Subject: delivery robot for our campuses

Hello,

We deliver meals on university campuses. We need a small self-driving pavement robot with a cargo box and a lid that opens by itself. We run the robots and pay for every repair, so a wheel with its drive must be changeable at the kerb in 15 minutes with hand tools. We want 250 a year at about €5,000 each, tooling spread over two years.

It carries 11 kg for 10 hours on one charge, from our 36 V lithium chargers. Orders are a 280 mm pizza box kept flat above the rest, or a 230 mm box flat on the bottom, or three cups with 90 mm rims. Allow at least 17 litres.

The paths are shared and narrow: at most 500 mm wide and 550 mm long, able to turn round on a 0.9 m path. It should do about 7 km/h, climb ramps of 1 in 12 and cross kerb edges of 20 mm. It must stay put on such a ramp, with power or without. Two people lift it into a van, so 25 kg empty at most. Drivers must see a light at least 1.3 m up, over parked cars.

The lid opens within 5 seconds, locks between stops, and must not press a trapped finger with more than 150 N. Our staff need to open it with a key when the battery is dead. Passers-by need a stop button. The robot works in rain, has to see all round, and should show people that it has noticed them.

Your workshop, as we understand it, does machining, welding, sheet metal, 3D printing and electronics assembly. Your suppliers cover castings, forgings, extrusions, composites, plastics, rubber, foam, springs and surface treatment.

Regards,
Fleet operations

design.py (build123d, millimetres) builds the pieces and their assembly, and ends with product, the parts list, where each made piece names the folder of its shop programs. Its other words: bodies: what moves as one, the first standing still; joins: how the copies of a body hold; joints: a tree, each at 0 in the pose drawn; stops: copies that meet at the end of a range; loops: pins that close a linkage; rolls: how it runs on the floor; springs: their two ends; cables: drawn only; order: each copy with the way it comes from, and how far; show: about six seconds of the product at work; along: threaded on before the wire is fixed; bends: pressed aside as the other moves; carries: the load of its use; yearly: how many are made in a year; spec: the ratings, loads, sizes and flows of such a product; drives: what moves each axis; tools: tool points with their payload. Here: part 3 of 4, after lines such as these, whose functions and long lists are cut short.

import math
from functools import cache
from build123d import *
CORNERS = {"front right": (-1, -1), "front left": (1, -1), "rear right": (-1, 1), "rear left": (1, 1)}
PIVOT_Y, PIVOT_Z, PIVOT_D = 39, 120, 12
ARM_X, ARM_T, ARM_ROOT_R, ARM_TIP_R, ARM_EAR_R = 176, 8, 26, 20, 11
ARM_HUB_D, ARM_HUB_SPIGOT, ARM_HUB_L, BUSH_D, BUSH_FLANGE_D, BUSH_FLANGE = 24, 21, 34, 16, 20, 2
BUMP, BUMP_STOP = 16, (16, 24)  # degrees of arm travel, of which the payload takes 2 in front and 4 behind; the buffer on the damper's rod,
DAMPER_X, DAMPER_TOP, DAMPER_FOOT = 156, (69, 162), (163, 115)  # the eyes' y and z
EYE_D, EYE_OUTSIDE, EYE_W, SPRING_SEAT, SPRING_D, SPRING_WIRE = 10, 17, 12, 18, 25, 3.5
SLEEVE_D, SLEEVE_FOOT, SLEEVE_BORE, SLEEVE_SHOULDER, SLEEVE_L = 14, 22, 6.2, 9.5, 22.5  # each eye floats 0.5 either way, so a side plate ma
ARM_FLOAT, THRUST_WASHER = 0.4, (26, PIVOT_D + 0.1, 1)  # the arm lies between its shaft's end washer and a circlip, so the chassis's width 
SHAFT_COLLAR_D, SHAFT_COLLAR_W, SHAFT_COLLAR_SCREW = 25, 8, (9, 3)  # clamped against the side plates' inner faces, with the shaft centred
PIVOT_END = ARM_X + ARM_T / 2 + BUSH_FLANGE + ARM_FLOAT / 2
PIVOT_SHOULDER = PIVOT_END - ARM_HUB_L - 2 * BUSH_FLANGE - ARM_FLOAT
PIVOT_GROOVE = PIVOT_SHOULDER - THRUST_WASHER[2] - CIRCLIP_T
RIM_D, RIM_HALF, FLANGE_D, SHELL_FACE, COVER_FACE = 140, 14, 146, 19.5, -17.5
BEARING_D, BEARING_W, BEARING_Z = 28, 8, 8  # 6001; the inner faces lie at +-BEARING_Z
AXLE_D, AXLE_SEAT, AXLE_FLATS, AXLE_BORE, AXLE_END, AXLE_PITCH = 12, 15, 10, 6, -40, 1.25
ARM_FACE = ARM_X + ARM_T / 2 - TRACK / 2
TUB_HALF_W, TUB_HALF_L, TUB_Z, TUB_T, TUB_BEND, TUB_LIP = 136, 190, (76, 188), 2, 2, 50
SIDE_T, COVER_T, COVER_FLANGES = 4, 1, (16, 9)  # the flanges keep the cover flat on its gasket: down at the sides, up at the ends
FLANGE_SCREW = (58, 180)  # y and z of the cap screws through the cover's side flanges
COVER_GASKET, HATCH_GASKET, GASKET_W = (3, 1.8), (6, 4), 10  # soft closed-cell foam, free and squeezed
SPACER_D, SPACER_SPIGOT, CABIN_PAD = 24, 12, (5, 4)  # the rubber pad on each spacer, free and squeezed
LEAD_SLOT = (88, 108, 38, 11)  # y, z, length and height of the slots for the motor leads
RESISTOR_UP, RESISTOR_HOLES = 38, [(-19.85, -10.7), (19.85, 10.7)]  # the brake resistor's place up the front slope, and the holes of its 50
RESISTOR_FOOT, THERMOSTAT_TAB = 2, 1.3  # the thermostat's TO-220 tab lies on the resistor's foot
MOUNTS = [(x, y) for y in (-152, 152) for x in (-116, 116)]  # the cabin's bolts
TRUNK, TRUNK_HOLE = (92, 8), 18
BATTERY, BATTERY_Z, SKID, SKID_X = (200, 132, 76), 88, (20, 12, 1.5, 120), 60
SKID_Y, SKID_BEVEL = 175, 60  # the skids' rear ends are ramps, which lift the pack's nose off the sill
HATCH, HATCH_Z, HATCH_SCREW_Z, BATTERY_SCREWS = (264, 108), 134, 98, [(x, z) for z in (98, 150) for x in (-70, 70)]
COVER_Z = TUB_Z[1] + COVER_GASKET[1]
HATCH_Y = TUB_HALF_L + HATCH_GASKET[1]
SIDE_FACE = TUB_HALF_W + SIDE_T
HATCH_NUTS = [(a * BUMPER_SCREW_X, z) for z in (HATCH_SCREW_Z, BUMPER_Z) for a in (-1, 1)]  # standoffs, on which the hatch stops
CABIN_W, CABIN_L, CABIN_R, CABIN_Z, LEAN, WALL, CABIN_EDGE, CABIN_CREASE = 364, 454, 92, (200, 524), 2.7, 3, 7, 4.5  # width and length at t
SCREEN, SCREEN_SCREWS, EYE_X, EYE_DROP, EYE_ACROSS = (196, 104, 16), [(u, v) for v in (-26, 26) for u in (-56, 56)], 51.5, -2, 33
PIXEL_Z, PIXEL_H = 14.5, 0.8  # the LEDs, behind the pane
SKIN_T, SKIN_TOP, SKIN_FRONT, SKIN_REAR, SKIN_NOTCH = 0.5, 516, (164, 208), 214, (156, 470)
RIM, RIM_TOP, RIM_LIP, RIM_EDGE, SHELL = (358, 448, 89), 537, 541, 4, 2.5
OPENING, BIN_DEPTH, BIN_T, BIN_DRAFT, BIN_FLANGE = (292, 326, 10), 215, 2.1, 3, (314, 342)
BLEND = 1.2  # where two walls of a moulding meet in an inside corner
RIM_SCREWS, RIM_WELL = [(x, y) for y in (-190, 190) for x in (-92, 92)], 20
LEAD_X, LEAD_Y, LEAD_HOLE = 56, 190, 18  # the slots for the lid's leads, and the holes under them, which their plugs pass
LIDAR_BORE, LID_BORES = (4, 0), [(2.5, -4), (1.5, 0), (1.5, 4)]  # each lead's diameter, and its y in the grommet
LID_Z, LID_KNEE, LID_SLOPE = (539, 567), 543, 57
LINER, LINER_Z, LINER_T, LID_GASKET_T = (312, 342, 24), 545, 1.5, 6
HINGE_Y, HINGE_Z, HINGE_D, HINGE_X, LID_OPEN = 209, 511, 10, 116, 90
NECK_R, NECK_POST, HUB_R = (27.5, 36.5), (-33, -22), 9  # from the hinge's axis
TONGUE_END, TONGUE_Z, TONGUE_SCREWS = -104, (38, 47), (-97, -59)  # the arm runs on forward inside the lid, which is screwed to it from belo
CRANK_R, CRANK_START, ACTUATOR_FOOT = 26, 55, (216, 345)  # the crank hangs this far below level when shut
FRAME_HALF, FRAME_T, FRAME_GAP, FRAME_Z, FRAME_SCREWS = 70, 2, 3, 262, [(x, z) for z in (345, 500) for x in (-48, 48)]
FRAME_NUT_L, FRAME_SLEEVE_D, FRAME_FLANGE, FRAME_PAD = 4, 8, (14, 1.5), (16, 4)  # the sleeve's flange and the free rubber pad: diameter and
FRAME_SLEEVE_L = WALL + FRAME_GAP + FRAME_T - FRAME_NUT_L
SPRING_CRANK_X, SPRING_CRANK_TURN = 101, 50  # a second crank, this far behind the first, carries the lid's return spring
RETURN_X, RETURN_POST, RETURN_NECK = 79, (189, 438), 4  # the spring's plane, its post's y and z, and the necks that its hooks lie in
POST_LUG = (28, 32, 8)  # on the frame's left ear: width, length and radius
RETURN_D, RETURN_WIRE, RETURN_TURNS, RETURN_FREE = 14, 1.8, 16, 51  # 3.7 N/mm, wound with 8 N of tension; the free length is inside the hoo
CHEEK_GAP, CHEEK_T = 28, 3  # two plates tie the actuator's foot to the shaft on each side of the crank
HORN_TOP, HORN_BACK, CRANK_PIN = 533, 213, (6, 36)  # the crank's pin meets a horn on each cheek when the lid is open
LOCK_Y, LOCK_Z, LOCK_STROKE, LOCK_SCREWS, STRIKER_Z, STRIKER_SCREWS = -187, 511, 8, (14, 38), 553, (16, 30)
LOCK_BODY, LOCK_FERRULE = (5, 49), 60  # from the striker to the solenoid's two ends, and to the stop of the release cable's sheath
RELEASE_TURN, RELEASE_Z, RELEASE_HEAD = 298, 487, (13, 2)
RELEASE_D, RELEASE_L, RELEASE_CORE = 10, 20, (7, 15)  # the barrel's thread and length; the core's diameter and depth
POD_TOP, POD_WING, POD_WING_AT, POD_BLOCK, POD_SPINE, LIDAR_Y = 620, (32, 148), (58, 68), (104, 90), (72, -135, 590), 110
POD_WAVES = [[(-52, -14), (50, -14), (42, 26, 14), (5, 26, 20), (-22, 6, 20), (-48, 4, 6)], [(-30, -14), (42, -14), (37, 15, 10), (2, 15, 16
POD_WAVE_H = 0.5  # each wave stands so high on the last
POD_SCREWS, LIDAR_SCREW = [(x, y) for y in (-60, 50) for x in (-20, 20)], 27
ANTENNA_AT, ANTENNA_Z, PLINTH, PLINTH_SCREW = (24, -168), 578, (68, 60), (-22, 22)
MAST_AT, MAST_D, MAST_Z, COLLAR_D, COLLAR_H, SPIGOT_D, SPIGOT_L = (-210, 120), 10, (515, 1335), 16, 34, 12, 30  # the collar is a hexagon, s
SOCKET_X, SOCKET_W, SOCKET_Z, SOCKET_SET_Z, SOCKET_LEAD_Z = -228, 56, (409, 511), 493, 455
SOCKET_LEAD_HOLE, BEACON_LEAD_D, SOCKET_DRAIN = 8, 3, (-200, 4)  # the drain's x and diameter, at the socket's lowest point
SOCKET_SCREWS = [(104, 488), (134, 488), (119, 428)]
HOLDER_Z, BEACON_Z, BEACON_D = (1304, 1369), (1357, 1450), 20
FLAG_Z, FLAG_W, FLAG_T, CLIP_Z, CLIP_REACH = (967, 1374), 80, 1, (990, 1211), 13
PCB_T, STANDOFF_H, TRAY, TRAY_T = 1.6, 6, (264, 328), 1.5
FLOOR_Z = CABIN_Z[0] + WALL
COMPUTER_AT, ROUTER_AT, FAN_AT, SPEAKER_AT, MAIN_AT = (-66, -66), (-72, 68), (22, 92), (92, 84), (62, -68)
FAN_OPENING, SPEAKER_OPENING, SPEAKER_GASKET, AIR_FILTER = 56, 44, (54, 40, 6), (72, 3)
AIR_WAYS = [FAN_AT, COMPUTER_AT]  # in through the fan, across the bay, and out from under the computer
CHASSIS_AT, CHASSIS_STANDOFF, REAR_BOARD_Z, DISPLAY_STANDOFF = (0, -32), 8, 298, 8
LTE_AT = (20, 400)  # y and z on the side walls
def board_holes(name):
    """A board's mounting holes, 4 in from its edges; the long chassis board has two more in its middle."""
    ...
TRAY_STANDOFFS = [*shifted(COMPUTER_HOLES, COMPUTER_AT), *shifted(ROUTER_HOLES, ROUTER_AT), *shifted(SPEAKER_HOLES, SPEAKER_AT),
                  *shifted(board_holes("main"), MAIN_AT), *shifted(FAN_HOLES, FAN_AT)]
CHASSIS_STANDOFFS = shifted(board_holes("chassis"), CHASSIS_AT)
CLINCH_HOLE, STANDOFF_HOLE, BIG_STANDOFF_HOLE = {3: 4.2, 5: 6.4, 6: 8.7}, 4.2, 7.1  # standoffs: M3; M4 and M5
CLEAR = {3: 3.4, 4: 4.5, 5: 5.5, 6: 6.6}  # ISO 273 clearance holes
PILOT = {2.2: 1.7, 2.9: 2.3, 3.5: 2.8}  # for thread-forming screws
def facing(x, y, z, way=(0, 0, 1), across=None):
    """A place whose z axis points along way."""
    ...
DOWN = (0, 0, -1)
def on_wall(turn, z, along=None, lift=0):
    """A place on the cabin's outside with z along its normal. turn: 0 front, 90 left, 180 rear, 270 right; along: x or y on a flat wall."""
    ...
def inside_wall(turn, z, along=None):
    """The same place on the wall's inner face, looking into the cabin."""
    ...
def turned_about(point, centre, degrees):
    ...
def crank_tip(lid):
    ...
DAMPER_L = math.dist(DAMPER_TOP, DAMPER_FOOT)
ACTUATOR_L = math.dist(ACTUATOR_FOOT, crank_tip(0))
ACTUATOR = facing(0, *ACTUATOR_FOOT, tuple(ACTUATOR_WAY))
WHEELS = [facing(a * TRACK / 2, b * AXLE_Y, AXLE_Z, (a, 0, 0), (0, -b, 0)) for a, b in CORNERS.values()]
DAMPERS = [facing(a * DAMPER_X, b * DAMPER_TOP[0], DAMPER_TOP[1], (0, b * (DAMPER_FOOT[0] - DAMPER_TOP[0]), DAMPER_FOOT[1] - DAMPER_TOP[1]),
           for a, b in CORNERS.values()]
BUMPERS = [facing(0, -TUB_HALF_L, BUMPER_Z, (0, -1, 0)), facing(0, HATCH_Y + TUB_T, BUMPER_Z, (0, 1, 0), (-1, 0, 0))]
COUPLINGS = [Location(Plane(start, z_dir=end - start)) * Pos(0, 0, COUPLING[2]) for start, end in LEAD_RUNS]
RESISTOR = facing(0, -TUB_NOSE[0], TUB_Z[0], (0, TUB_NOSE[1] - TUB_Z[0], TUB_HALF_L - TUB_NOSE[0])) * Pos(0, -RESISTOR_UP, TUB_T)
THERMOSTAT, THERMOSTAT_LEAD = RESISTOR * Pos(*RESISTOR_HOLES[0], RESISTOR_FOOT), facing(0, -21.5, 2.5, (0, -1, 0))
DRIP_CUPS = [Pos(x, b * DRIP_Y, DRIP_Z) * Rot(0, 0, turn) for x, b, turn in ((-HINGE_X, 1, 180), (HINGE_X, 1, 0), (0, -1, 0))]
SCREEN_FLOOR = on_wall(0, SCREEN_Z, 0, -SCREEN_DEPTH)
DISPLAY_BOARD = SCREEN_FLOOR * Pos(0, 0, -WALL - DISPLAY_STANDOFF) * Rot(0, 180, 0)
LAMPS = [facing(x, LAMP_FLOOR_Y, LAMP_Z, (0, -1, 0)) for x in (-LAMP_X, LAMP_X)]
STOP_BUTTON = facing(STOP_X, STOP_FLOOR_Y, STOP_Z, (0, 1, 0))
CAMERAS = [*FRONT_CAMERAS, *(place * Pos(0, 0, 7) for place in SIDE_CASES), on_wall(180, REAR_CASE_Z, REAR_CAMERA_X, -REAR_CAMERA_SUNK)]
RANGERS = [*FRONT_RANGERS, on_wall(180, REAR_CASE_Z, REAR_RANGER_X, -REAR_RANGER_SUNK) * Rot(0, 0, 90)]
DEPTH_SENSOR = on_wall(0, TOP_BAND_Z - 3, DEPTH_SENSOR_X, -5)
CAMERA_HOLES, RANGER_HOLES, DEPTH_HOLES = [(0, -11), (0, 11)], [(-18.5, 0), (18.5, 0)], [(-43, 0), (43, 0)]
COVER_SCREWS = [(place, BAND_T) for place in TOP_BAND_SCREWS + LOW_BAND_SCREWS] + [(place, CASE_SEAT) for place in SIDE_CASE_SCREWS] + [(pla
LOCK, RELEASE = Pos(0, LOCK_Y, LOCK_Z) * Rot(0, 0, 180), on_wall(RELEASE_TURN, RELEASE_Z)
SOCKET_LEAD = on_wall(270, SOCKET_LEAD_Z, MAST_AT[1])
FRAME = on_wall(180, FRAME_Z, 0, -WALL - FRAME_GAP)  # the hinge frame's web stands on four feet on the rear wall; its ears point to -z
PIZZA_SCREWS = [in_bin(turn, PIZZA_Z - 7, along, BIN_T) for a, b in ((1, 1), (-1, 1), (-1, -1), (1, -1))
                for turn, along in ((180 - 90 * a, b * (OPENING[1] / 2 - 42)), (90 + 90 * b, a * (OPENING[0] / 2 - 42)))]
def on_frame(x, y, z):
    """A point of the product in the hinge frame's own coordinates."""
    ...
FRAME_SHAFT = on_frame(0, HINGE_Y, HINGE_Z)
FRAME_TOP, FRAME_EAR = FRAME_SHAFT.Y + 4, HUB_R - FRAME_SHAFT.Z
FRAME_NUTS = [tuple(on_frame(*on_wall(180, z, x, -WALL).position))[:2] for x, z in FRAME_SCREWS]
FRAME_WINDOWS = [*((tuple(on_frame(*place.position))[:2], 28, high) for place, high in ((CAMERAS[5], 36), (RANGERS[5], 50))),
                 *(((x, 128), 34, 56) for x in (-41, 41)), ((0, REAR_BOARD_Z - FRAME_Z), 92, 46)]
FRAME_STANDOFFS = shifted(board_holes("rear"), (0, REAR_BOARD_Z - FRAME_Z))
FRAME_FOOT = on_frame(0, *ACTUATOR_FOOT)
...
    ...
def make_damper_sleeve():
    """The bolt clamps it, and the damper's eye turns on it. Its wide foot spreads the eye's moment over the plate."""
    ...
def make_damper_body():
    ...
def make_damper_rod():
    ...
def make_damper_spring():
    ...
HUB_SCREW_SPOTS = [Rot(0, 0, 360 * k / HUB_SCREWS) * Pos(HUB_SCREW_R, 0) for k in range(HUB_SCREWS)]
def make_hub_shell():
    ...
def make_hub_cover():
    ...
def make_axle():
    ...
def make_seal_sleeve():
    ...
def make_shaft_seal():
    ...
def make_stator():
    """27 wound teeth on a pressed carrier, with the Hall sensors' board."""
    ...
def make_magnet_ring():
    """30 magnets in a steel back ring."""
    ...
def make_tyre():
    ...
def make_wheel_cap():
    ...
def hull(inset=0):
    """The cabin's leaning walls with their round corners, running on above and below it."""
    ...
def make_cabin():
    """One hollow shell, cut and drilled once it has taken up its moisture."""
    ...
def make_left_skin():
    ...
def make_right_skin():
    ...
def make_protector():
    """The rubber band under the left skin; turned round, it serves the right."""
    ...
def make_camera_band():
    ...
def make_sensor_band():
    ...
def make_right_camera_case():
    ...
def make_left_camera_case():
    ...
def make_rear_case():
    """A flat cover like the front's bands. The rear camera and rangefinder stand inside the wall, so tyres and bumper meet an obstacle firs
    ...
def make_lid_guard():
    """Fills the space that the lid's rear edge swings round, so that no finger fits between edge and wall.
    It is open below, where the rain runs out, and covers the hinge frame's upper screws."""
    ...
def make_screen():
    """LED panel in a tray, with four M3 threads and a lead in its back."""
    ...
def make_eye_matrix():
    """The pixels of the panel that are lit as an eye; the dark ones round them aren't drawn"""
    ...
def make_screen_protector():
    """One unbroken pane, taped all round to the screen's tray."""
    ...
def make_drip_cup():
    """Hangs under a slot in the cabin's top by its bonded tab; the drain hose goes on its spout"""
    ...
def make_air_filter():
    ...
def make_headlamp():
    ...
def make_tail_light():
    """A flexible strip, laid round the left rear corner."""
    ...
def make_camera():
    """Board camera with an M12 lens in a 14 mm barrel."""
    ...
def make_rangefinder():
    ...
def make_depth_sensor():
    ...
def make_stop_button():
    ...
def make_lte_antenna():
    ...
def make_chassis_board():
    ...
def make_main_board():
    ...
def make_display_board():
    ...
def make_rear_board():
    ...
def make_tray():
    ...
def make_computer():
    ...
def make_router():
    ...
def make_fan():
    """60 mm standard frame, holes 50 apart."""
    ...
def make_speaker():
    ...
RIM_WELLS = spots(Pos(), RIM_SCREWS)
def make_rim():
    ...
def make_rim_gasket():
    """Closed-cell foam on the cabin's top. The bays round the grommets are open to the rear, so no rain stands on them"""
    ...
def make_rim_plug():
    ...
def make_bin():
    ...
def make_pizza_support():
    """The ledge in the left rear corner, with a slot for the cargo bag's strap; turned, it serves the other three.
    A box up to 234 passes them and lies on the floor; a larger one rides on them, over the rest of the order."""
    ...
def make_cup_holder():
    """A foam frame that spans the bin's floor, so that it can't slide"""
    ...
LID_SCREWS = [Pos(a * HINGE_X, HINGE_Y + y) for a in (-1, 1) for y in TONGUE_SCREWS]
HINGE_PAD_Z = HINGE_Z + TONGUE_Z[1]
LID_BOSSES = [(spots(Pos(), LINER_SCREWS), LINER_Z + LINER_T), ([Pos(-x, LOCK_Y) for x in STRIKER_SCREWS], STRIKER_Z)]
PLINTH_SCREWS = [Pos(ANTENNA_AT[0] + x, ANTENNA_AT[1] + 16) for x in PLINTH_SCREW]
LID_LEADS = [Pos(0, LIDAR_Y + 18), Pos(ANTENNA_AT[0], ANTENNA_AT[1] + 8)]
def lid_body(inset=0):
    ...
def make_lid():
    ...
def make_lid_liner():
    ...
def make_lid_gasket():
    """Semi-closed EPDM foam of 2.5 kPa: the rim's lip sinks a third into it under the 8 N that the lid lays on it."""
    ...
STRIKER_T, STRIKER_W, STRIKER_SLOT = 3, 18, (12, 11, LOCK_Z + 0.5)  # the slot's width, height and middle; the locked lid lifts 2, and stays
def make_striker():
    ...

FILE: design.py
def make_lock_body():
    """Solenoid under the cabin's flange; its bolt lies along x through the origin, with a tail for the release cable."""
    top, (near, far) = CABIN_Z[1] - WALL - LOCK_Z, LOCK_BODY
    with BuildPart() as body:
        pad([Pos((near + far) / 2, 0)], far - near, 20, 1, -9, top)
        peg([Rot(0, 90, 0)], 7, far, LOCK_FERRULE)
        bore([Rot(0, 90, 0)], 3.1, 0, LOCK_FERRULE)
        bore([Rot(0, 90, 0)], 6.1, 0, 20 + LOCK_STROKE)
        bore([Rot(0, 90, 0)], 8, 16, 20 + LOCK_STROKE)
        bore([Pos(x, 0, top) for x in LOCK_SCREWS], 3, 0, -5.6)
    return body.part


def make_lock_bolt():
    with BuildPart() as bolt:
        lathe_form((0, -5), (2, -5), (3, -4), (3, 16), (3.9, 16), (3.9, 20), (1.5, 20), (1.5, LOCK_BODY[1]), (0, LOCK_BODY[1]))
    return bolt.part


def make_release_barrel():
    (head, high), (core, depth) = RELEASE_HEAD, RELEASE_CORE
    with BuildPart() as barrel:
        lathe_form((0.8, -RELEASE_L), (RELEASE_D / 2 - 0.6, -RELEASE_L), (RELEASE_D / 2, 0.6 - RELEASE_L), (RELEASE_D / 2, 0), (head / 2, 0), (head / 2, high, 1),
                   (core / 2 + 0.05, high), (core / 2 + 0.05, -depth), (0.8, -depth))
    return barrel.part


def make_release_core():
    """Turned by its key, it can be drawn out, and its wire draws the lock's bolt without power. The wire's nipple slides in the bolt's tail, so it doesn't hinder the solenoid."""
    high, (core, depth) = RELEASE_HEAD[1], RELEASE_CORE
    with BuildPart() as plug:
        peg(O, core, -depth, high)
        pocket(O, 1.2, 4.5, 0, high, 3 - depth)
    return plug.part


@cache
def pod_body(inset=0):
    """Two wings, the lidar's block between them, and a spine that runs forward."""
    z0 = LID_Z[1] - bool(inset)
    with BuildPart() as wing:
        pad([Pos(*POD_WING_AT)], POD_WING[0] - 2 * inset, POD_WING[1] - 2 * inset, 0, z0, POD_TOP + 5, draft=7)
        with BuildSketch(Plane.YZ):
            front, rear = POD_WING_AT[1] - POD_WING[1] / 2, POD_WING_AT[1] + POD_WING[1] / 2
            add(rounded_polygon((front, LID_Z[1] - 8), (rear - 1, LID_Z[1] - 8), (rear - 16, POD_TOP - 2, 12), (front + 11, POD_TOP - 2, 22)))
            if inset:
                offset(amount=-inset)
        extrude(amount=100, mode=Mode.INTERSECT)
        fillet(sharp_edges(wing.part).filter_by(lambda e: e.center().Z > z0 + 1), 6 - inset)
    with BuildPart() as spine:
        w, tip, top = POD_SPINE
        pad([Pos(0, (tip + LIDAR_Y) / 2)], w - 2 * inset, LIDAR_Y - tip + 20, 0, z0, top + 5, draft=7)
        with BuildSketch(Plane.YZ):
            add(rounded_polygon((tip - 2, LID_Z[1] - 8), (LIDAR_Y, LID_Z[1] - 8), (LIDAR_Y, top), (tip + 45, top, 50), (tip, LID_Z[1] + 10, 8)))
            if inset:
                offset(amount=-inset)
        extrude(amount=100, both=True, mode=Mode.INTERSECT)
        fillet(sharp_edges(spine.part).filter_by(lambda e: e.center().Z > z0 + 1 and e.center().Y < LIDAR_Y - 10), 5 - inset)
    with BuildPart() as body:
        pad([Pos(0, LIDAR_Y)], POD_BLOCK[0] - 2 * inset, POD_BLOCK[1] - 2 * inset, 12 - inset, z0, POD_TOP - inset, draft=4)
        fillet(body.edges().group_by(Axis.Z)[-1], 3.5 - inset)
        add(spine.part)
        fillet(sharp_edges(body.part).filter_by(lambda e: e.center().Z > z0 + 1), BLEND + inset)
        add([wing.part, mirror(wing.part, Plane.YZ, Mode.PRIVATE)])
        if inset:  # inside, the wings open into the block
            pad([Pos(0, LIDAR_Y - 11)], 2 * POD_WING_AT[0], POD_BLOCK[1] - 30, 0, z0, POD_TOP - 12, draft=7)
        else:
            fillet(sharp_edges(body.part).filter_by(lambda e: e.center().Z > z0 + 1), BLEND)
    return body.part


LIDAR_SCREWS = [Pos(a * LIDAR_SCREW, LIDAR_Y + b * LIDAR_SCREW) for a in (-1, 1) for b in (-1, 1)]


def pod_moulding():
    with BuildPart() as pod:
        add(pod_body())
        for side, marker in zip((-1, 1), MARKERS):  # the waves on each wing
            for k, wave in enumerate(POD_WAVES, 1):
                with BuildSketch(Plane(marker * Pos(0, 0, -1))):
                    add(rounded_polygon(*((u, side * v, *r) for u, v, *r in wave)))
                extrude(amount=1 + k * POD_WAVE_H, taper=25)
        split(bisect_by=Plane.XY.offset(LID_Z[1]))
        add(pod_body(SHELL), mode=Mode.SUBTRACT)
        peg(spots(Pos(), POD_SCREWS), 6.6, POD_SPINE[2] - 1, LID_Z[1], draft=1)
        bore(spots(Pos(), POD_SCREWS), PILOT[2.9] + 0.1, LID_Z[1], POD_SPINE[2] - 3, 0.5)
        bore(LIDAR_SCREWS, CLEAR[3], POD_TOP - SHELL, POD_TOP)
        bore(LID_LEADS[:1], 12, POD_TOP - SHELL, POD_TOP)
    return pod.part


def make_pod():
    with BuildPart() as pod:
        add(pod_moulding())
        bore(MARKERS, MARKER_HOLE, 2, -SHELL - 1)
    return pod.part


def make_marker_lamp():
    with BuildPart() as lamp:
        seat = len(POD_WAVES) * POD_WAVE_H
        pad(O, 20, 7, 3, seat, 3, draft=15)
        peg(O, MARKER_HOLE - 0.2, seat, -5)
    return lamp.part


def make_lidar():
    with BuildPart() as lidar:
        pad(O, 80, 80, 8, 0, 20, draft=10)
        bore([Pos(a * 36, b * 36) for a in (-1, 1) for b in (-1, 1)], 14, 4, 20)
        lathe_form((0, 20), (37, 20), (37, 23), (35, 24), (35, 38), (36, 38), (36, 42, 1.5), (0, 42))
        bore([Pos(a * LIDAR_SCREW, b * LIDAR_SCREW) for a in (-1, 1) for b in (-1, 1)], 3, 0, 7)
    return lidar.part


def make_antenna_plinth():
    with BuildPart() as plinth:
        place = Pos(*ANTENNA_AT)
        pad([place], *PLINTH, 12, LID_Z[1] - 16, ANTENNA_Z, draft=6)
        chamfer(plinth.edges().group_by(Axis.Z)[-1], 3)
        add(lid_body(), mode=Mode.SUBTRACT)
        pocket([place], PLINTH[0] - 9, PLINTH[1] - 9, 8, LID_Z[1] - 17, ANTENNA_Z - 3)
        peg(PLINTH_SCREWS, 7, LID_Z[1], ANTENNA_Z - 2)
        bore(PLINTH_SCREWS, PILOT[2.9], LID_Z[1], ANTENNA_Z - 2)
        bore(LID_LEADS[1:], 11, LID_Z[1], ANTENNA_Z)  # an SMA plug passes
    return plinth.part


def make_satellite_antenna():
    with BuildPart() as antenna:
        pad(O, 46, 46, 5, 0, 11)
        chamfer(antenna.edges().group_by(Axis.Z)[-1], 1)
    return antenna.part


# ======== Lid drive

CROSS_PIN_HOLE = 3.98  # press fit for the 4 mm pins
CRANK_PIN_HOLE = CRANK_PIN[0] - 0.02  # press fit
TONGUE_HOLE = POST_HOLE = 4.3  # ISO 273 fine
HUBS = [Pos(0, 0, x) * Rot(0, 0, turn) for x, turn in ((-HINGE_X, 0), (0, 0), (HINGE_X, 0), (SPRING_CRANK_X, SPRING_CRANK_TURN))]  # on the shaft: arm, crank, arm, crank
HINGE_END, HINGE_GROOVE, HINGE_BUSH_D = HINGE_X + ARM_T / 2, FRAME_HALF + 1.2, 12
CLIP_GROOVE_D, CLIP_GROOVE_W = 8, 1.1  # DIN 6799 8


def make_hinge_frame():
    with BuildPart() as frame:
        with BuildSketch(Plane.XZ):
            add(bent_strip([(FRAME_HALF, -FRAME_EAR), (FRAME_HALF, 0), (-FRAME_HALF, 0), (-FRAME_HALF, -FRAME_EAR)], FRAME_T, FRAME_T))
        extrude(amount=FRAME_TOP, dir=(0, 1, 0))
        ears = [facing(a * FRAME_HALF, FRAME_SHAFT.Y, FRAME_SHAFT.Z, (a, 0, 0)) for a in (-1, 1)]
        peg(ears, 2 * HUB_R - 0.2, 0, -FRAME_T)
        bore(ears, HINGE_BUSH_D, 0, -FRAME_T)  # H7
        pad([FRAME_POST * Pos(0, POST_LUG[2] - POST_LUG[1] / 2)], *POST_LUG, 0, -FRAME_T)
        bore([FRAME_POST], POST_HOLE, 0, -FRAME_T)
        bore(spots(Pos(), FRAME_NUTS), BIG_STANDOFF_HOLE, 0, -FRAME_T)
        bore(spots(Pos(), FRAME_STANDOFFS), STANDOFF_HOLE, 0, -FRAME_T)
        for spot, w, h in FRAME_WINDOWS:
            pocket([Pos(*spot)], w, h, 6, 0, -FRAME_T)
    return frame.part


FRAME_SLEEVE_OUTSIDE = [(FRAME_SLEEVE_D / 2 - 0.3, -FRAME_SLEEVE_L), (FRAME_SLEEVE_D / 2, 0.3 - FRAME_SLEEVE_L), (FRAME_SLEEVE_D / 2, 0), (FRAME_FLANGE[0] / 2, 0),
                        (FRAME_FLANGE[0] / 2, FRAME_FLANGE[1])]

def make_frame_sleeve():
    """The screw clamps it to the frame's nut, so the cabin's moulded outer face aims the lid. A rubber pad presses a wall of 2.4 to 3.6 against its flange."""
    with BuildPart() as sleeve:
        lathe_form(*FRAME_SLEEVE_OUTSIDE, (CLEAR[4] / 2, FRAME_FLANGE[1]), (CLEAR[4] / 2, -FRAME_SLEEVE_L))
    return sleeve.part


CHEEK_HOLES = [((FRAME_FOOT.Y, FRAME_FOOT.Z), 6), ((FRAME_SHAFT.Y, FRAME_SHAFT.Z), HINGE_D + 0.2)]  # the shaft bears on the cheeks only when the lid is pushed or held


def cheek_outline():
    """x runs up the frame's web, and y is the frame's z."""
    foot, shaft = (spot for spot, _ in CHEEK_HOLES)
    root, tip = (turned_about((HINGE_Y - reach, HINGE_Z + CRANK_PIN[0] / 2), (HINGE_Y, HINGE_Z), CRANK_START - LID_OPEN) for reach in (0, CRANK_R + 3))
    horn = [on_frame(0, *spot) for spot in (root, tip, (tip[0] + 2, HORN_TOP), (HORN_BACK - 6, HORN_TOP), (HORN_BACK, HORN_TOP - 8), (HORN_BACK, root[1]))]
    with BuildSketch() as shape:
        add(belt((*foot, HUB_R), (*shaft, HUB_R)))
        add(rounded_polygon(foot, shaft, (FRAME_TOP, shaft[1]), (FRAME_TOP, -FRAME_T), (foot[0] - HUB_R, -FRAME_T), (foot[0] - HUB_R, foot[1])))
        add(rounded_polygon(*((spot.Y, spot.Z) for spot in horn)))
    return shape.sketch


def make_cheek():
    with BuildPart() as cheek:
        extrude(cheek_outline(), amount=CHEEK_T)
        for spot, d in CHEEK_HOLES:
            bore([Pos(*spot)], d, 0, CHEEK_T)
    return cheek.part


def make_hinge_shaft():
    r, root, far = HINGE_D / 2, CLIP_GROOVE_D / 2, HINGE_GROOVE + CLIP_GROOVE_W
    half = [(r, HINGE_GROOVE), (root, HINGE_GROOVE), (root, far), (r, far), (r, HINGE_END - 0.5), (r - 0.5, HINGE_END), (0, HINGE_END)]
    with BuildPart() as shaft:
        lathe_form(*half, *((radius, -z) for radius, z in half[::-1]))
        bore([hub * Rot(0, 90, 0) for hub in HUBS], CROSS_PIN_HOLE, -r, r)
    return shaft.part


def pinned_hub():
    bore(O, HINGE_D + 0.03, -ARM_T, ARM_T)
    bore([Rot(0, 90, 0)], CROSS_PIN_HOLE, -2 * HUB_R, 2 * HUB_R)


def hinge_arm_outline():
    """It bows forward round the rim's edge; x is the robot's y, and y its height."""
    (front, back), (low, high) = NECK_POST, TONGUE_Z
    with BuildSketch() as shape:
        Circle(NECK_R[1])
        add(rounded_polygon((front, 0), (back, 0), (back, high, 5), (TONGUE_END, high, 2), (TONGUE_END, low, 2), (front, low, 4)))
        Circle(NECK_R[0], mode=Mode.SUBTRACT)
        Polygon((0, 0), (4.5, 0), (4.5, -40), (40, -40), (40, 40), (back, 40), (back, 0), align=None, mode=Mode.SUBTRACT)
        Circle(HUB_R)
        with Locations((0, -NECK_R[0] / 2 - 1)):
            Rectangle(9, NECK_R[0] + 2)
    return shape.sketch


def make_hinge_arm():
    with BuildPart() as arm:
        extrude(hinge_arm_outline(), amount=ARM_T / 2, both=True)
        pinned_hub()
        bore([facing(x, 0, 0, (0, 1, 0)) for x in TONGUE_SCREWS], TONGUE_HOLE, *TONGUE_Z)
    return arm.part


CRANK_TIP = (crank_tip(0)[0] - HINGE_Y, crank_tip(0)[1] - HINGE_Z)


def crank_outline():
    return belt((0, 0, HUB_R), (*CRANK_TIP, 6.5))


def make_crank():
    with BuildPart() as crank:
        extrude(crank_outline(), amount=ARM_T / 2, both=True)
        pinned_hub()
        bore([Pos(*CRANK_TIP)], CRANK_PIN_HOLE, -ARM_T, ARM_T)
    return crank.part


HOOK_NECK = [(3, -1.2), (RETURN_NECK / 2, -1.2), (RETURN_NECK / 2, 1.2), (3, 1.2), (3, 3.5), (2.5, 4), (0, 4)]  # z = 0 is the spring's plane
POST_FOOT, POST_STUD = FRAME_HALF - RETURN_X, 7


def make_spring_post():
    with BuildPart() as post:
        lathe_form((0, POST_FOOT - POST_STUD), (2, POST_FOOT - POST_STUD), (2, POST_FOOT), (3, POST_FOOT), *HOOK_NECK)
        hexagon(10, POST_FOOT, POST_FOOT + 2)
    return post.part


def make_spring_pin():
    end = RETURN_X - SPRING_CRANK_X - ARM_T / 2
    with BuildPart() as pin:
        lathe_form((0, end), (2.6, end), (3, end + 0.4), *HOOK_NECK)
    return pin.part


def make_return_spring():
    """As it hangs on the shut lid, from its post at the origin to the crank's pin on the z axis."""
    r, span = (RETURN_D - RETURN_WIRE) / 2, (RETURN_ENDS[1] - RETURN_ENDS[0]).length
    eye = r - (RETURN_WIRE + RETURN_NECK) / 2
    start = eye + r
    with BuildPart() as spring:
        with BuildLine() as wire:
            coil = Helix((span - 2 * start) / RETURN_TURNS, span - 2 * start, r, center=(0, 0, start), mode=Mode.PRIVATE).rotate(Axis.Z, 90)
            add(coil)
            for end, z, way in ((0, eye, -1), (1, span - eye, 1)):
                Spline(coil @ end, (-way * r, 0, z), tangents=[(coil % end) * way, (0, 0, way)])
                ThreePointArc((-way * r, 0, z), (0, 0, z + way * r), (way * r, 0, z))
        with BuildSketch(Plane((-r, 0, eye))):
            Circle(RETURN_WIRE / 2)
        sweep(path=wire.wire())
    return spring.part


FORK_W = 16


def make_actuator_body():
    """Lug, gearbox, screw tube, and the motor in front of it; z runs from the lug's pin to the crank's."""
    with BuildPart() as body:
        lug = CHEEK_GAP - 0.8
        peg([Rot(0, 90, 0)], 16, -lug / 2, lug / 2)
        pad(O, lug, 16, 0, 0, 20)
        pad([Pos(0, -13)], 26, 48, 8, 20, 40)
        pad(O, 22, 22, 6, 40, ACTUATOR_L - 26)
        peg([Pos(0, -24)], 25, 40, 80)
        bore(O, 12.1, 55, ACTUATOR_L)
        bore([Rot(0, 90, 0)], 6, -lug, lug)
    return body.part


def make_actuator_rod():
    with BuildPart() as rod:
        pin = Pos(0, 0, ACTUATOR_L) * Rot(0, 90, 0)
        peg(O, 12, 57, ACTUATOR_L - 22)
        pad(O, FORK_W, 12, 0, ACTUATOR_L - 22, ACTUATOR_L)
        peg([pin], 12, -FORK_W / 2, FORK_W / 2)
        pocket(O, ARM_T + 0.6, 14, 0, ACTUATOR_L - 19, ACTUATOR_L + 7)
        bore([pin], CRANK_PIN[0] + 0.05, -FORK_W, FORK_W)
    return rod.part


# ======== Mast

def make_mast_socket():
    x, y = MAST_AT
    z0, z1 = SOCKET_Z
    face = Plane.YZ.offset(SOCKET_X)

    def block(inset):
        half = SOCKET_W / 2 - inset
        with BuildPart() as body:
            with BuildSketch(face.offset(inset)):
                add(rounded_polygon((y - half, z1 - inset, 6 - inset), (y - half, z0 + inset, half - 2), (y + half, z0 + inset, half - 2), (y + half, z1 - inset, 6 - inset)))
            extrude(amount=60)
            chamfer(body.faces().sort_by(Axis.X)[0].edges(), 5 - inset)
        return body.part

    screws = [on_wall(270, z, along) for along, z in SOCKET_SCREWS]
    with BuildPart() as room:
        add(block(2))
        bore([Pos(x, y)], SPIGOT_D + 7, z1, z1 - SPIGOT_L)
        bore([facing(SOCKET_X, y, SOCKET_SET_Z, (1, 0, 0))], 10, 0, x - SOCKET_X)
        bore(screws, 8, 0, 60)
    with BuildPart() as socket:
        add(block(0))
        add(room.part, mode=Mode.SUBTRACT)
        with BuildSketch(face):
            with Locations((y, z0 + 38)):
                SlotOverall(58, 36, rotation=90)
        extrude(amount=-2, taper=40)
        add(hull(-SKIN_T), mode=Mode.SUBTRACT)
        bore(screws, PILOT[3.5], 0, 14)
        bore([Pos(x, y)], SPIGOT_D + 0.1, z1, z1 - SPIGOT_L - 1)
        bore([Pos(SOCKET_DRAIN[0], y)], SOCKET_DRAIN[1], z0 - 1, z0 + 3)
        bore([facing(SOCKET_X, y, SOCKET_SET_Z, (1, 0, 0))], 5, 0, 9)
        bore([facing(SOCKET_X, y, SOCKET_SET_Z, (1, 0, 0))], CLEAR[4], 0, x - SOCKET_X)
    return socket.part


COLLAR_CORNERS, COLLAR_NECK = round(COLLAR_D / math.cos(math.radians(30)), 1), (COLLAR_D - 1, 2, 8)  # the neck's root, width and middle
COLLAR_HEAD = [(COLLAR_CORNERS / 2 - 2, COLLAR_H), (COLLAR_CORNERS / 2, COLLAR_H - 2), (COLLAR_CORNERS / 2, 0)]
COLLAR_SPIGOT = [(SPIGOT_D / 2 - 0.8, -SPIGOT_L), (SPIGOT_D / 2, 0.8 - SPIGOT_L), (SPIGOT_D / 2, 0), (COLLAR_CORNERS / 2, 0)]
COLLAR_BORE, COLLAR_SEAT = 6, MAST_Z[0] - SOCKET_Z[1]
COLLAR_GROOVE = (SPIGOT_D - 2, 5, SOCKET_SET_Z - SOCKET_Z[1])  # root, width and middle; the set screw's tip stands in it


def make_mast_collar():
    with BuildPart() as collar:
        r = MAST_D / 2 + 0.05
        lathe_form(*COLLAR_HEAD, *COLLAR_SPIGOT[-2::-1], (COLLAR_BORE / 2, -SPIGOT_L), (COLLAR_BORE / 2, COLLAR_SEAT), (r, COLLAR_SEAT), (r, COLLAR_H))
        hexagon(COLLAR_D, -SPIGOT_L, COLLAR_H, Mode.INTERSECT)
        for root, width, z in (COLLAR_GROOVE, COLLAR_NECK):
            ring(COLLAR_CORNERS + 1, root, z - width / 2, z + width / 2, Mode.SUBTRACT)
    return collar.part


def make_mast():
    return washer(MAST_D, COLLAR_BORE, MAST_Z[1] - MAST_Z[0])


def make_beacon_holder():
    high, pole, seat = HOLDER_Z[1] - HOLDER_Z[0], MAST_Z[1] - HOLDER_Z[0], BEACON_Z[0] - HOLDER_Z[0]
    with BuildPart() as holder:
        lathe_form((MAST_D / 2 + 0.1, 0), (9.5, 0, 2), (11, 34, 30), (16.5, high - 9, 8), (14, high, 2), (BEACON_D / 2 + 0.1, high), (BEACON_D / 2 + 0.1, seat), (8, seat), (4, pole + 3),
                   (4, pole), (MAST_D / 2 + 0.1, pole))
    return holder.part


def make_beacon():
    with BuildPart() as beacon:
        high = BEACON_Z[1] - BEACON_Z[0]
        lathe_form((0, 0), (BEACON_D / 2, 0), (BEACON_D / 2, high, 3), (0, high))
    return beacon.part


def make_flag():
    """x runs back from the mast's axis, y is the height."""
    z0, z1 = FLAG_Z
    with BuildPart() as flag:
        with BuildSketch():
            add(rounded_polygon((7, z0, 5), (FLAG_W, z0, 22), (FLAG_W, z1, 22), (18, z1, 5), (18, HOLDER_Z[0] - 2, 5), (7, HOLDER_Z[0] - 14, 5)))
        extrude(amount=FLAG_T)
        bore([Pos(CLIP_REACH, z) for z in CLIP_Z], CLEAR[3], 0, FLAG_T)
    return flag.part


def make_flag_clip():
    with BuildPart() as clip:
        peg(O, MAST_D + 2.4, -4, 4)
        pad([Pos(1.7, CLIP_REACH / 2 + 2)], 2.4, CLIP_REACH + 4, 0, -4, 4)
        bore(O, MAST_D, -4, 4)
        bore([facing(0, CLIP_REACH, 0, (1, 0, 0))], CLEAR[3], 0, 4)
    return clip.part


# ======== Assembly

def pressed_from_inside(place, thickness):
    """A clinch nut behind a sheet whose outer face is at the place."""
    return place * Pos(0, 0, -thickness) * Rot(180, 0, 0)


def at_corners(x, y, z, way=1):
    """A place at each corner of the chassis, looking outward (way 1) or inward (-1)."""
    return [facing(a * x, b * y, z, (a * way, 0, 0)) for a, b in CORNERS.values()]


def on_wheels(*places):
    return [wheel * place for wheel in WHEELS for place in places]


def behind(places, holes):
    """Screws that hold bought boards from behind."""
    return [place * Pos(*hole, -PCB_T) * Rot(180, 0, 0) for place in places for hole in holes]


BEARINGS = on_wheels(Pos(0, 0, BEARING_Z), Pos(0, 0, -BEARING_Z - BEARING_W))
SHAFT_COLLARS = [facing(a * (TUB_HALF_W - SHAFT_COLLAR_W / 2), b * PIVOT_Y, PIVOT_Z, (1, 0, 0)) for a, b in CORNERS.values()]
HATCH_FACE = HATCH_Y + TUB_T
TRAY_TOP = FLOOR_Z + TRAY_T
HINGE = [Pos(0, HINGE_Y, HINGE_Z) * Location(Plane.YZ) * hub for hub in HUBS]
FOOT_PIN, FOOT_GRIP = facing(CHEEK_GAP / 2 + CHEEK_T, *ACTUATOR_FOOT, (1, 0, 0)), CHEEK_GAP + 2 * CHEEK_T + 0.5
LTE_ANTENNAS = [inside_wall(turn, LTE_AT[1], LTE_AT[0]) for turn in (270, 90)]
PIZZA_SUPPORTS = [Pos((OPENING[0] - OPENING[1]) / 2 * u, (OPENING[1] - OPENING[0]) / 2 * v) * Rot(0, 0, turn) for turn, u, v in ((0, 0, 0), (90, -1, 1), (180, 0, 0), (270, 1, -1))]
BIN_FLOOR = CABIN_Z[1] - BIN_DEPTH

if __name__ == "__main__":
    side_plate, skid, lead_grommet, shaft, bumper, bumper_cap = make_side_plate(), make_battery_skid(), make_lead_grommet(), make_pivot_shaft(), make_bumper(), make_bumper_cap()
    arm, arm_hub, sleeve, spacer, pivot_bolt = make_arm(), make_arm_hub(), make_damper_sleeve(), make_cabin_spacer(), make_pivot_bolt()
    damper_body, damper_rod, damper_spring = make_damper_body(), make_damper_rod(), make_damper_spring()
    shell, hub_cover, axle, seal_sleeve, seal = make_hub_shell(), make_hub_cover(), make_axle(), make_seal_sleeve(), make_shaft_seal()
    stator, magnets, tyre, wheel_cap = make_stator(), make_magnet_ring(), make_tyre(), make_wheel_cap()
    protector, camera, ranger, eye, lamp, tail_light = make_protector(), make_camera(), make_rangefinder(), make_eye_matrix(), make_headlamp(), make_tail_light()
    hinge_arm, plug, ledge, marker, clip = make_hinge_arm(), make_rim_plug(), make_pizza_support(), make_marker_lamp(), make_flag_clip()
    display_standoff, lte_antenna, cheek = make_display_standoff(), make_lte_antenna(), make_cheek()
    pivot_seal, coupling, drip_cup, air_filter = make_pivot_seal(), make_motor_coupling(), make_drip_cup(), make_air_filter()
    circlip, shaft_collar, crank, frame_sleeve = make_pivot_circlip(), make_shaft_collar(), make_crank(), make_frame_sleeve()
    assembly = Compound(children=[
        Location() * make_chassis_tub(),  # Chassis tub-1
        *[Location(Plane.YZ.offset(x)) * side_plate for x in (-SIDE_FACE, TUB_HALF_W)],  # Side plate
        *[facing(a * SKID_X, SKID_Y, TUB_Z[0] + TUB_T + SKID[1] / 2, (0, -1, 0)) * skid for a in (-1, 1)],  # Battery skid
        *[pressed_from_inside(Pos(x, y, TUB_Z[1]), TUB_T) * clinch_nut(6) for x, y in MOUNTS],  # Mount nut
        *[pressed_from_inside(place, SIDE_T) * clinch_nut(6) for place in at_corners(SIDE_FACE, *DAMPER_TOP)],  # Damper nut
        *[pressed_from_inside(place, TUB_T) * clinch_nut(5) for place in FRONT_NUTS],  # Bumper nut
        *[place * Pos(0, 0, -TUB_T) * washer(BIG_STANDOFF_HOLE, 5, TUB_T + HATCH_GASKET[1]) for place in REAR_NUTS],  # Hatch standoff
        *[Pos(x, y, TUB_Z[0]) * washer(STANDOFF_HOLE, 3, CHASSIS_STANDOFF) for x, y in CHASSIS_STANDOFFS],  # Chassis standoff
        CHASSIS_BOARD * make_chassis_board(),  # Chassis board-1
        *[place * lead_grommet for place in at_corners(TUB_HALF_W, *LEAD_SLOT[:2])],  # Lead grommet
        *[place * coupling for place in COUPLINGS],  # Motor coupling
        RESISTOR * make_brake_resistor(),  # Brake resistor-1
        *[pressed_from_inside(place, TUB_T) * clinch_nut(3) for place in spots(RESISTOR, RESISTOR_HOLES)],  # Resistor nut
        RESISTOR * Pos(*RESISTOR_HOLES[1], RESISTOR_FOOT) * button_screw(3, 6),  # Resistor screw-1
        THERMOSTAT * make_thermostat(),  # Thermostat-1
        THERMOSTAT * Pos(0, 0, THERMOSTAT_TAB) * button_screw(3, 8),  # Thermostat screw-1
        *[facing(0, b * PIVOT_Y, PIVOT_Z, (1, 0, 0)) * shaft for b in (-1, 1)],  # Pivot shaft
        *[place * shaft_collar for place in SHAFT_COLLARS],  # Shaft collar
        *[place * COLLAR_SCREW * cap_screw(3, 10) for place in SHAFT_COLLARS],  # Collar screw
        *[place * circlip for place in at_corners(PIVOT_GROOVE, PIVOT_Y, PIVOT_Z)],  # Pivot circlip
        *[place * washer(*THRUST_WASHER) for place in at_corners(PIVOT_SHOULDER, PIVOT_Y, PIVOT_Z, -1)],  # Thrust washer
        Pos(0, HATCH_Y, BATTERY_Z) * make_battery(),  # Battery-1
        facing(0, HATCH_FACE, HATCH_Z, (0, -1, 0)) * make_battery_hatch(),  # Battery hatch-1
        facing(0, HATCH_Y, HATCH_Z, (0, -1, 0)) * make_hatch_gasket(),  # Hatch gasket-1
        *[facing(x, HATCH_FACE, z, (0, 1, 0)) * button_screw(5, 8) for x, z in BATTERY_SCREWS + HATCH_NUTS[:2]],  # Hatch screw
        *[place * bumper for place in BUMPERS],  # Bumper
        *[BUMPERS[0] * well * Pos(0, 0, 3) * button_screw(5, 8) for well in BUMPER_WELLS],  # Front bumper screw
        *[BUMPERS[1] * well * Pos(0, 0, 3) * button_screw(5, 10) for well in BUMPER_WELLS],  # Rear bumper screw
        *[place * Rot(0, 0, turn) * bumper_cap for place in BUMPERS for turn in (180, 0)],  # Bumper cap
        Pos(0, 0, COVER_Z - COVER_GASKET[0]) * make_cover_gasket(),  # Cover gasket-1
        Pos(0, 0, COVER_Z) * make_chassis_cover(),  # Chassis cover-1
        Pos(*TRUNK, COVER_Z) * make_trunk_grommet(),  # Trunk grommet-1
        *[Pos(x, y) * spacer for x, y in MOUNTS],  # Cabin spacer
        *[Pos(x, y, SPACER_STEPS[2]) * washer(SPACER_D, SPACER_SPIGOT, CABIN_PAD[0]) for x, y in MOUNTS],  # Cabin pad
        *[place * cap_screw(5, 6) for place in at_corners(COVER_HALF_W, *FLANGE_SCREW)],  # Flange screw

        *[facing(a * ARM_X, b * PIVOT_Y, PIVOT_Z, (b, 0, 0), (0, b, 0)) * arm for a, b in CORNERS.values()],  # Arm
        *[place * arm_hub for place in at_corners(ARM_X + ARM_T / 2, PIVOT_Y, PIVOT_Z)],  # Arm hub
        *[place * Pos(0, 0, z) * Rot(turn, 0, 0) * flanged_bush(PIVOT_D, BUSH_D, 10, BUSH_FLANGE_D, BUSH_FLANGE)
          for place in at_corners(ARM_X + ARM_T / 2, PIVOT_Y, PIVOT_Z) for z, turn in ((0, 0), (-ARM_HUB_L, 180))],  # Pivot bush
        *[place * Pos(0, 0, z) * pivot_seal
          for place in at_corners(0, PIVOT_Y, PIVOT_Z) for z in (PIVOT_END - BUSH_FLANGE / 2 - 0.1, PIVOT_SHOULDER + BUSH_FLANGE / 2 + 0.1)],  # Pivot seal
        *[place * washer(24, 6.4, 2) for place in at_corners(PIVOT_END, PIVOT_Y, PIVOT_Z)],  # Pivot washer
        *[place * pivot_bolt for place in at_corners(PIVOT_END + 2, PIVOT_Y, PIVOT_Z)],  # Pivot bolt
        *[place * damper_body for place in DAMPERS],  # Damper body
        *[place * damper_rod for place in DAMPERS],  # Damper rod
        *[place * Pos(0, 0, SPRING_SEAT) * damper_spring for place in DAMPERS],  # Damper spring
        *[place * Pos(0, 0, DAMPER_L - SPRING_SEAT - 3 - BUMP_STOP[1]) * washer(BUMP_STOP[0], 6, BUMP_STOP[1]) for place in DAMPERS],  # Bump stop
        *[place * sleeve for place in at_corners(SIDE_FACE, *DAMPER_TOP) + at_corners(ARM_X - ARM_T / 2, *DAMPER_FOOT, -1)],  # Damper sleeve
        *[place * washer(12, 6.4, 1.6) for place in at_corners(SIDE_FACE + SLEEVE_L, *DAMPER_TOP) + at_corners(ARM_X - ARM_T / 2 - SLEEVE_L, *DAMPER_FOOT, -1)],  # Damper washer
        *[place * button_screw(6, 35) for place in at_corners(SIDE_FACE + SLEEVE_L + 1.6, *DAMPER_TOP)],  # Upper damper bolt
        *[place * button_screw(6, 30) for place in at_corners(ARM_X - ARM_T / 2 - SLEEVE_L - 1.6, *DAMPER_FOOT, -1)],  # Lower damper bolt

        *[place * axle for place in WHEELS],  # Axle
        *[place * stator for place in WHEELS],  # Stator
        *[place * washer(17.1, AXLE_D, BEARING_W) for place in BEARINGS],  # Bearing inner ring
        *[place * washer(BEARING_D, 17.7, BEARING_W) for place in BEARINGS],  # Bearing outer ring
        *[place * seal_sleeve for place in on_wheels(Pos(0, 0, ARM_FACE))],  # Seal sleeve
        *[place * nut(AXLE_D, 18, 6) for place in on_wheels(Pos(0, 0, ARM_FACE - ARM_T - 6))],  # Axle nut
        *[place * shell for place in WHEELS],  # Hub shell
        *[place * magnets for place in WHEELS],  # Magnet ring
        *[place * hub_cover for place in WHEELS],  # Hub cover
        *[place * seal for place in WHEELS],  # Shaft seal
        *[place * tyre for place in WHEELS],  # Tyre
        *[place * wheel_cap for place in WHEELS],  # Wheel cap
        *[place * button_screw(3, 10) for place in on_wheels(*(spot * Pos(0, 0, COVER_FACE) * Rot(180, 0, 0) for spot in HUB_SCREW_SPOTS))],  # Hub screw

        Location() * make_cabin(),  # Cabin-1
        Location() * make_left_skin(),  # Left skin-1
        Location() * make_right_skin(),  # Right skin-1
        *[Rot(0, 0, turn) * protector for turn in (180, 0)],  # Protector
        *[place * insert(3, WALL) for place, _ in COVER_SCREWS],  # Cover insert
        *[place * Pos(0, 0, lift) * button_screw(3, 6) for place, lift in COVER_SCREWS],  # Cover screw
        *[Pos(x, y, CABIN_Z[1]) * insert(4, 5) for x, y in RIM_SCREWS],  # Rim insert
        Pos(0, 0, CABIN_Z[1]) * make_rim_gasket(),  # Rim gasket-1
        Pos(LEAD_X, LEAD_Y, CABIN_Z[1]) * sealing_grommet(LEAD_HOLE, WALL, LID_BORES),  # Lid grommet-1
        Pos(-LEAD_X, LEAD_Y, CABIN_Z[1]) * sealing_grommet(LEAD_HOLE, WALL, [LIDAR_BORE]),  # Lidar grommet-1
        SOCKET_LEAD * Pos(0, 0, SKIN_T) * sealing_grommet(SOCKET_LEAD_HOLE, WALL + SKIN_T, [(BEACON_LEAD_D, 0)]),  # Beacon grommet-1
        *[place * drip_cup for place in DRIP_CUPS],  # Drip cup
        *[facing(x, y, CABIN_Z[0], DOWN) * air_filter for x, y in AIR_WAYS],  # Air filter
        Location() * make_camera_band(),  # Camera band-1
        Location() * make_sensor_band(),  # Sensor band-1
        Location() * make_right_camera_case(),  # Right camera case-1
        Location() * make_left_camera_case(),  # Left camera case-1
        Location() * make_rear_case(),  # Rear case-1
        Location() * make_lid_guard(),  # Lid guard-1
        *[place * camera for place in CAMERAS],  # Camera
        *[place * ranger for place in RANGERS],  # Rangefinder
        DEPTH_SENSOR * make_depth_sensor(),  # Depth sensor-1
        *[place * tapping_screw(2.2, 6.5) for place in behind(CAMERAS, CAMERA_HOLES) + behind(RANGERS, RANGER_HOLES) + behind([DEPTH_SENSOR], DEPTH_HOLES)],  # Sensor screw
        SCREEN_FLOOR * make_screen(),  # Screen-1
        *[SCREEN_FLOOR * Pos(x, EYE_DROP, PIXEL_Z) * eye for x in (-EYE_X, EYE_X)],  # Eye matrix
        SCREEN_FLOOR * Pos(0, 0, SCREEN[2]) * make_screen_protector(),  # Screen protector-1
        *[place * Pos(0, 0, -WALL) * Rot(180, 0, 0) * display_standoff for place in spots(SCREEN_FLOOR, SCREEN_SCREWS)],  # Display standoff
        DISPLAY_BOARD * make_display_board(),  # Display board-1
        *[place * lamp for place in LAMPS],  # Headlamp
        *[place * Pos(0, 0, -WALL - 5) * nut(10, 16, 5) for place in LAMPS],  # Headlamp nut
        *[place * tail_light for place in (Location(), Pos((CABIN_L - CABIN_W) / 2, (CABIN_L - CABIN_W) / 2) * Rot(0, 0, 90))],  # Tail light
        STOP_BUTTON * make_stop_button(),  # Stop button-1
        pressed_from_inside(STOP_BUTTON, WALL) * nut(16, 19, 3),  # Stop button nut-1

        *[place * lte_antenna for place in LTE_ANTENNAS],  # Mobile antenna
        LOCK * make_lock_body(),  # Lock body-1
        LOCK * Rot(0, 90, 0) * make_lock_bolt(),  # Lock bolt-1
        *[Pos(-x, LOCK_Y, CABIN_Z[1]) * button_screw(3, 8) for x in LOCK_SCREWS],  # Lock screw
        RELEASE * make_release_barrel(),  # Release barrel-1
        RELEASE * make_release_core(),  # Release core-1
        RELEASE * Pos(0, 0, -WALL - 5.35) * Rot(0, 0, 30) * nut(RELEASE_D, 16, 5),  # Release nut-1

        Pos(0, 0, FLOOR_Z) * make_tray(),  # Tray-1
        *[Pos(x, y, FLOOR_Z) * washer(STANDOFF_HOLE, 3, STANDOFF_H) for x, y in TRAY_STANDOFFS],  # Tray standoff
        *[Pos(x, y, TRAY_TOP) * button_screw(6, 25) for x, y in MOUNTS],  # Cabin bolt
        Pos(*COMPUTER_AT, FLOOR_Z + STANDOFF_H) * make_computer(),  # Computer-1
        Pos(*ROUTER_AT, FLOOR_Z + STANDOFF_H) * make_router(),  # Router-1
        Pos(*SPEAKER_AT, FLOOR_Z + STANDOFF_H) * make_speaker(),  # Speaker-1
        Pos(*SPEAKER_AT, TRAY_TOP) * washer(*SPEAKER_GASKET),  # Speaker gasket-1
        Pos(*FAN_AT, TRAY_TOP) * make_fan(),  # Fan-1
        MAIN_BOARD * make_main_board(),  # Main board-1
        *[Pos(x, y, FLOOR_Z + STANDOFF_H + 2) * button_screw(3, 6) for x, y in TRAY_STANDOFFS[:10]],  # Unit screw
        *[Pos(x, y, TRAY_TOP + 15) * button_screw(3, 16) for x, y in TRAY_STANDOFFS[14:]],  # Fan screw
        *[place * Pos(*hole, PCB_T) * button_screw(3, 6)
          for place, name in ((MAIN_BOARD, "main"), (DISPLAY_BOARD, "display"), (REAR_BOARD, "rear"), (CHASSIS_BOARD, "chassis")) for hole in board_holes(name)],  # Board screw

        FRAME * make_hinge_frame(),  # Hinge frame-1
        *[FRAME * Location(Plane.YZ.offset(x)) * cheek for x in (CHEEK_GAP / 2, -CHEEK_GAP / 2 - CHEEK_T)],  # Cheek
        *[place * Pos(0, 0, -FRAME_T) * washer(BIG_STANDOFF_HOLE, 4, FRAME_NUT_L) for place in spots(FRAME, FRAME_NUTS)],  # Frame nut
        *[place * washer(FRAME_PAD[0], FRAME_SLEEVE_D, FRAME_PAD[1]) for place in spots(FRAME, FRAME_NUTS)],  # Frame pad
        *[place * Pos(0, 0, FRAME_GAP + WALL) * frame_sleeve for place in spots(FRAME, FRAME_NUTS)],  # Frame sleeve
        *[place * Pos(0, 0, FRAME_GAP + WALL + FRAME_FLANGE[1]) * button_screw(4, 10) for place in spots(FRAME, FRAME_NUTS)],  # Frame screw
        *[place * Rot(180, 0, 0) * washer(STANDOFF_HOLE, 3, STANDOFF_H) for place in spots(FRAME, FRAME_STANDOFFS)],  # Frame standoff
        REAR_BOARD * make_rear_board(),  # Rear board-1
        *[facing(a * FRAME_HALF, HINGE_Y, HINGE_Z, (a, 0, 0)) * flanged_bush(HINGE_D, HINGE_BUSH_D, 6, 18, 1) for a in (-1, 1)],  # Hinge bush
        HINGE[1] * make_hinge_shaft(),  # Hinge shaft-1
        *[facing(a * (HINGE_GROOVE + 0.05), HINGE_Y, HINGE_Z, (a, 0, 0)) * e_clip(8, 16, 1) for a in (-1, 1)],  # Hinge clip
        *[place * hinge_arm for place in HINGE[::2]],  # Hinge arm
        *[place * crank for place in HINGE[1::2]],  # Crank
        *[place * Rot(0, 90, 0) * Pos(0, 0, -HUB_R) * dowel_pin(4, 2 * HUB_R) for place in HINGE],  # Cross pin
        ACTUATOR * make_actuator_body(),  # Actuator body-1
        ACTUATOR * make_actuator_rod(),  # Actuator rod-1
        FOOT_PIN * clevis_pin(FOOT_GRIP),  # Foot pin-1
        FOOT_PIN * Pos(0, 0, -FOOT_GRIP - 0.72) * e_clip(4, 9, 0.7),  # Pin clip-1
        facing(-CRANK_PIN[1] / 2, *crank_tip(0), (1, 0, 0)) * dowel_pin(*CRANK_PIN),  # Crank pin-1
        facing(*RETURN_ENDS[0], (1, 0, 0)) * make_spring_post(),  # Spring post-1
        FRAME * pressed_from_inside(FRAME_POST, FRAME_T) * nut(4, 7, 3.2),  # Post nut-1
        facing(*RETURN_ENDS[1], (-1, 0, 0)) * make_spring_pin(),  # Spring pin-1
        facing(*RETURN_ENDS[0], tuple(RETURN_ENDS[1] - RETURN_ENDS[0])) * Rot(0, 0, 90) * make_return_spring(),  # Return spring-1

        Location() * make_bin(),  # Bin-1
        *[place * ledge for place in PIZZA_SUPPORTS],  # Pizza support
        *[place * tapping_screw(2.9, 9.5) for place in PIZZA_SCREWS],  # Support screw
        Pos(0, 0, BIN_FLOOR) * make_cup_holder(),  # Cup holder-1
        Location() * make_rim(),  # Rim-1
        *[place * Pos(0, 0, CABIN_Z[1] + SHELL) * washer(9, 4.3, 0.8) for place in RIM_WELLS],  # Rim washer
        *[place * Pos(0, 0, CABIN_Z[1] + SHELL + 0.8) * button_screw(4, 8) for place in RIM_WELLS],  # Rim screw
        *[place * Pos(0, 0, RIM_TOP - 6) * plug for place in RIM_WELLS],  # Rim plug

        Location() * make_lid(),  # Lid-1
        *[place * Pos(0, 0, HINGE_PAD_Z) * Rot(180, 0, 0) * insert(4, 5) for place in LID_SCREWS],  # Lid insert
        *[place * Pos(0, 0, HINGE_Z + TONGUE_Z[0]) * Rot(180, 0, 0) * button_screw(4, 14) for place in LID_SCREWS],  # Lid screw
        Pos(0, 0, LINER_Z) * make_lid_liner(),  # Lid liner-1
        Pos(0, 0, LINER_Z - LID_GASKET_T) * make_lid_gasket(),  # Lid gasket-1
        Pos(0, LOCK_Y) * make_striker(),  # Striker-1
        Location() * make_pod(),  # Pod-1
        Pos(0, LIDAR_Y, POD_TOP) * make_lidar(),  # Lidar-1
        *[place * Pos(0, 0, POD_TOP - SHELL) * Rot(180, 0, 0) * button_screw(3, 8) for place in LIDAR_SCREWS],  # Lidar screw
        *[place * marker for place in MARKERS],  # Marker lamp
        Location() * make_antenna_plinth(),  # Antenna plinth-1
        Pos(*ANTENNA_AT, ANTENNA_Z) * make_satellite_antenna(),  # Satellite antenna-1
        *[place * Pos(0, 0, z) * Rot(180, 0, 0) * tapping_screw(2.9, 9.5)
          for places, z in ((spots(Pos(), POD_SCREWS) + PLINTH_SCREWS, LID_Z[1] - SHELL), (LID_BOSSES[1][0], STRIKER_Z - STRIKER_T), (LID_BOSSES[0][0], LINER_Z))
          for place in places],  # Lid tapping screw

        Location() * make_mast_socket(),  # Mast socket-1
        *[inside_wall(270, z, y) * tapping_screw(3.5, 13) for y, z in SOCKET_SCREWS],  # Socket screw
        facing(SOCKET_X, MAST_AT[1], SOCKET_SET_Z, (-1, 0, 0)) * insert(4, 8),  # Socket insert-1
        facing(SOCKET_X + 1, MAST_AT[1], SOCKET_SET_Z, (-1, 0, 0)) * make_mast_set_screw(),  # Mast set screw-1
        Pos(*MAST_AT, SOCKET_Z[1]) * make_mast_collar(),  # Mast collar-1
        Pos(*MAST_AT, MAST_Z[0]) * make_mast(),  # Mast-1
        Pos(*MAST_AT, HOLDER_Z[0]) * make_beacon_holder(),  # Beacon holder-1
        Pos(*MAST_AT, BEACON_Z[0]) * make_beacon(),  # Beacon-1
        Pos(MAST_AT[0] - FLAG_T / 2, MAST_AT[1]) * Location(Plane.YZ) * make_flag(),  # Flag-1
        *[Pos(*MAST_AT, z) * clip for z in CLIP_Z],  # Flag clip
        *[facing(MAST_AT[0] - FLAG_T / 2, MAST_AT[1] + CLIP_REACH, z, (-1, 0, 0)) * button_screw(3, 6) for z in CLIP_Z],  # Flag screw
        *[facing(MAST_AT[0] + FLAG_T / 2 + 2.4, MAST_AT[1] + CLIP_REACH, z, (1, 0, 0)) * nut(3, 5.5, 2.4) for z in CLIP_Z],  # Flag nut
    ])


# ======== Product

def copies(name, *numbers):
    """Copies by their numbers; a range gives several."""
    return [f"{name}-{k}" for n in numbers for k in (n if isinstance(n, range) else [n])]


def share(name, k, each):
    """The k-th lot of so many copies."""
    return copies(name, range((k - 1) * each + 1, k * each + 1))


def made(name, material, finish, **more):
    return {name: {"folder": name.lower().replace(" ", "_"), "material": material, "finish": finish, **more}}


def bought(name, what, finish=None, **more):
    return {name: {"bought": what, **({"finish": finish} if finish else {}), **more}}


def thread(male, d, pitch, start, end):
    return {"male": male, "d": d, "pitch": pitch, "from": list(start), "to": list(end)}


def way(place, sign=1):
    return [round(sign * v, 5) for v in place.z_axis.direction]


def put(names, direction=None, travel=40):
    step = {"put": [names] if isinstance(names, str) else names}
    return {**step, "from": list(direction), "travel": travel} if direction else step


def each(names, places, sign=1, travel=25):
    """One step a copy, each coming along the z axis of its place."""
    return [put(name, way(place, sign), travel) for name, place in zip(names, places)]


def put_inside(names, direction, travel, middle=(0, 0)):
    """Parts inside the chassis or the cabin come down through its open top, go aside by middle, and then straight to their place."""
    return {**put(names), "path": [[travel * v for v in direction], *([[*middle, 0]] if any(middle) else []), [0, 0, 350]]}


def group(name, steps, direction=None, travel=40, path=None):
    return [{"group": name, "steps": steps}, {"put": ["@" + name], "path": path} if path else put("@" + name, direction, travel)]


UP = (0, 0, 1)
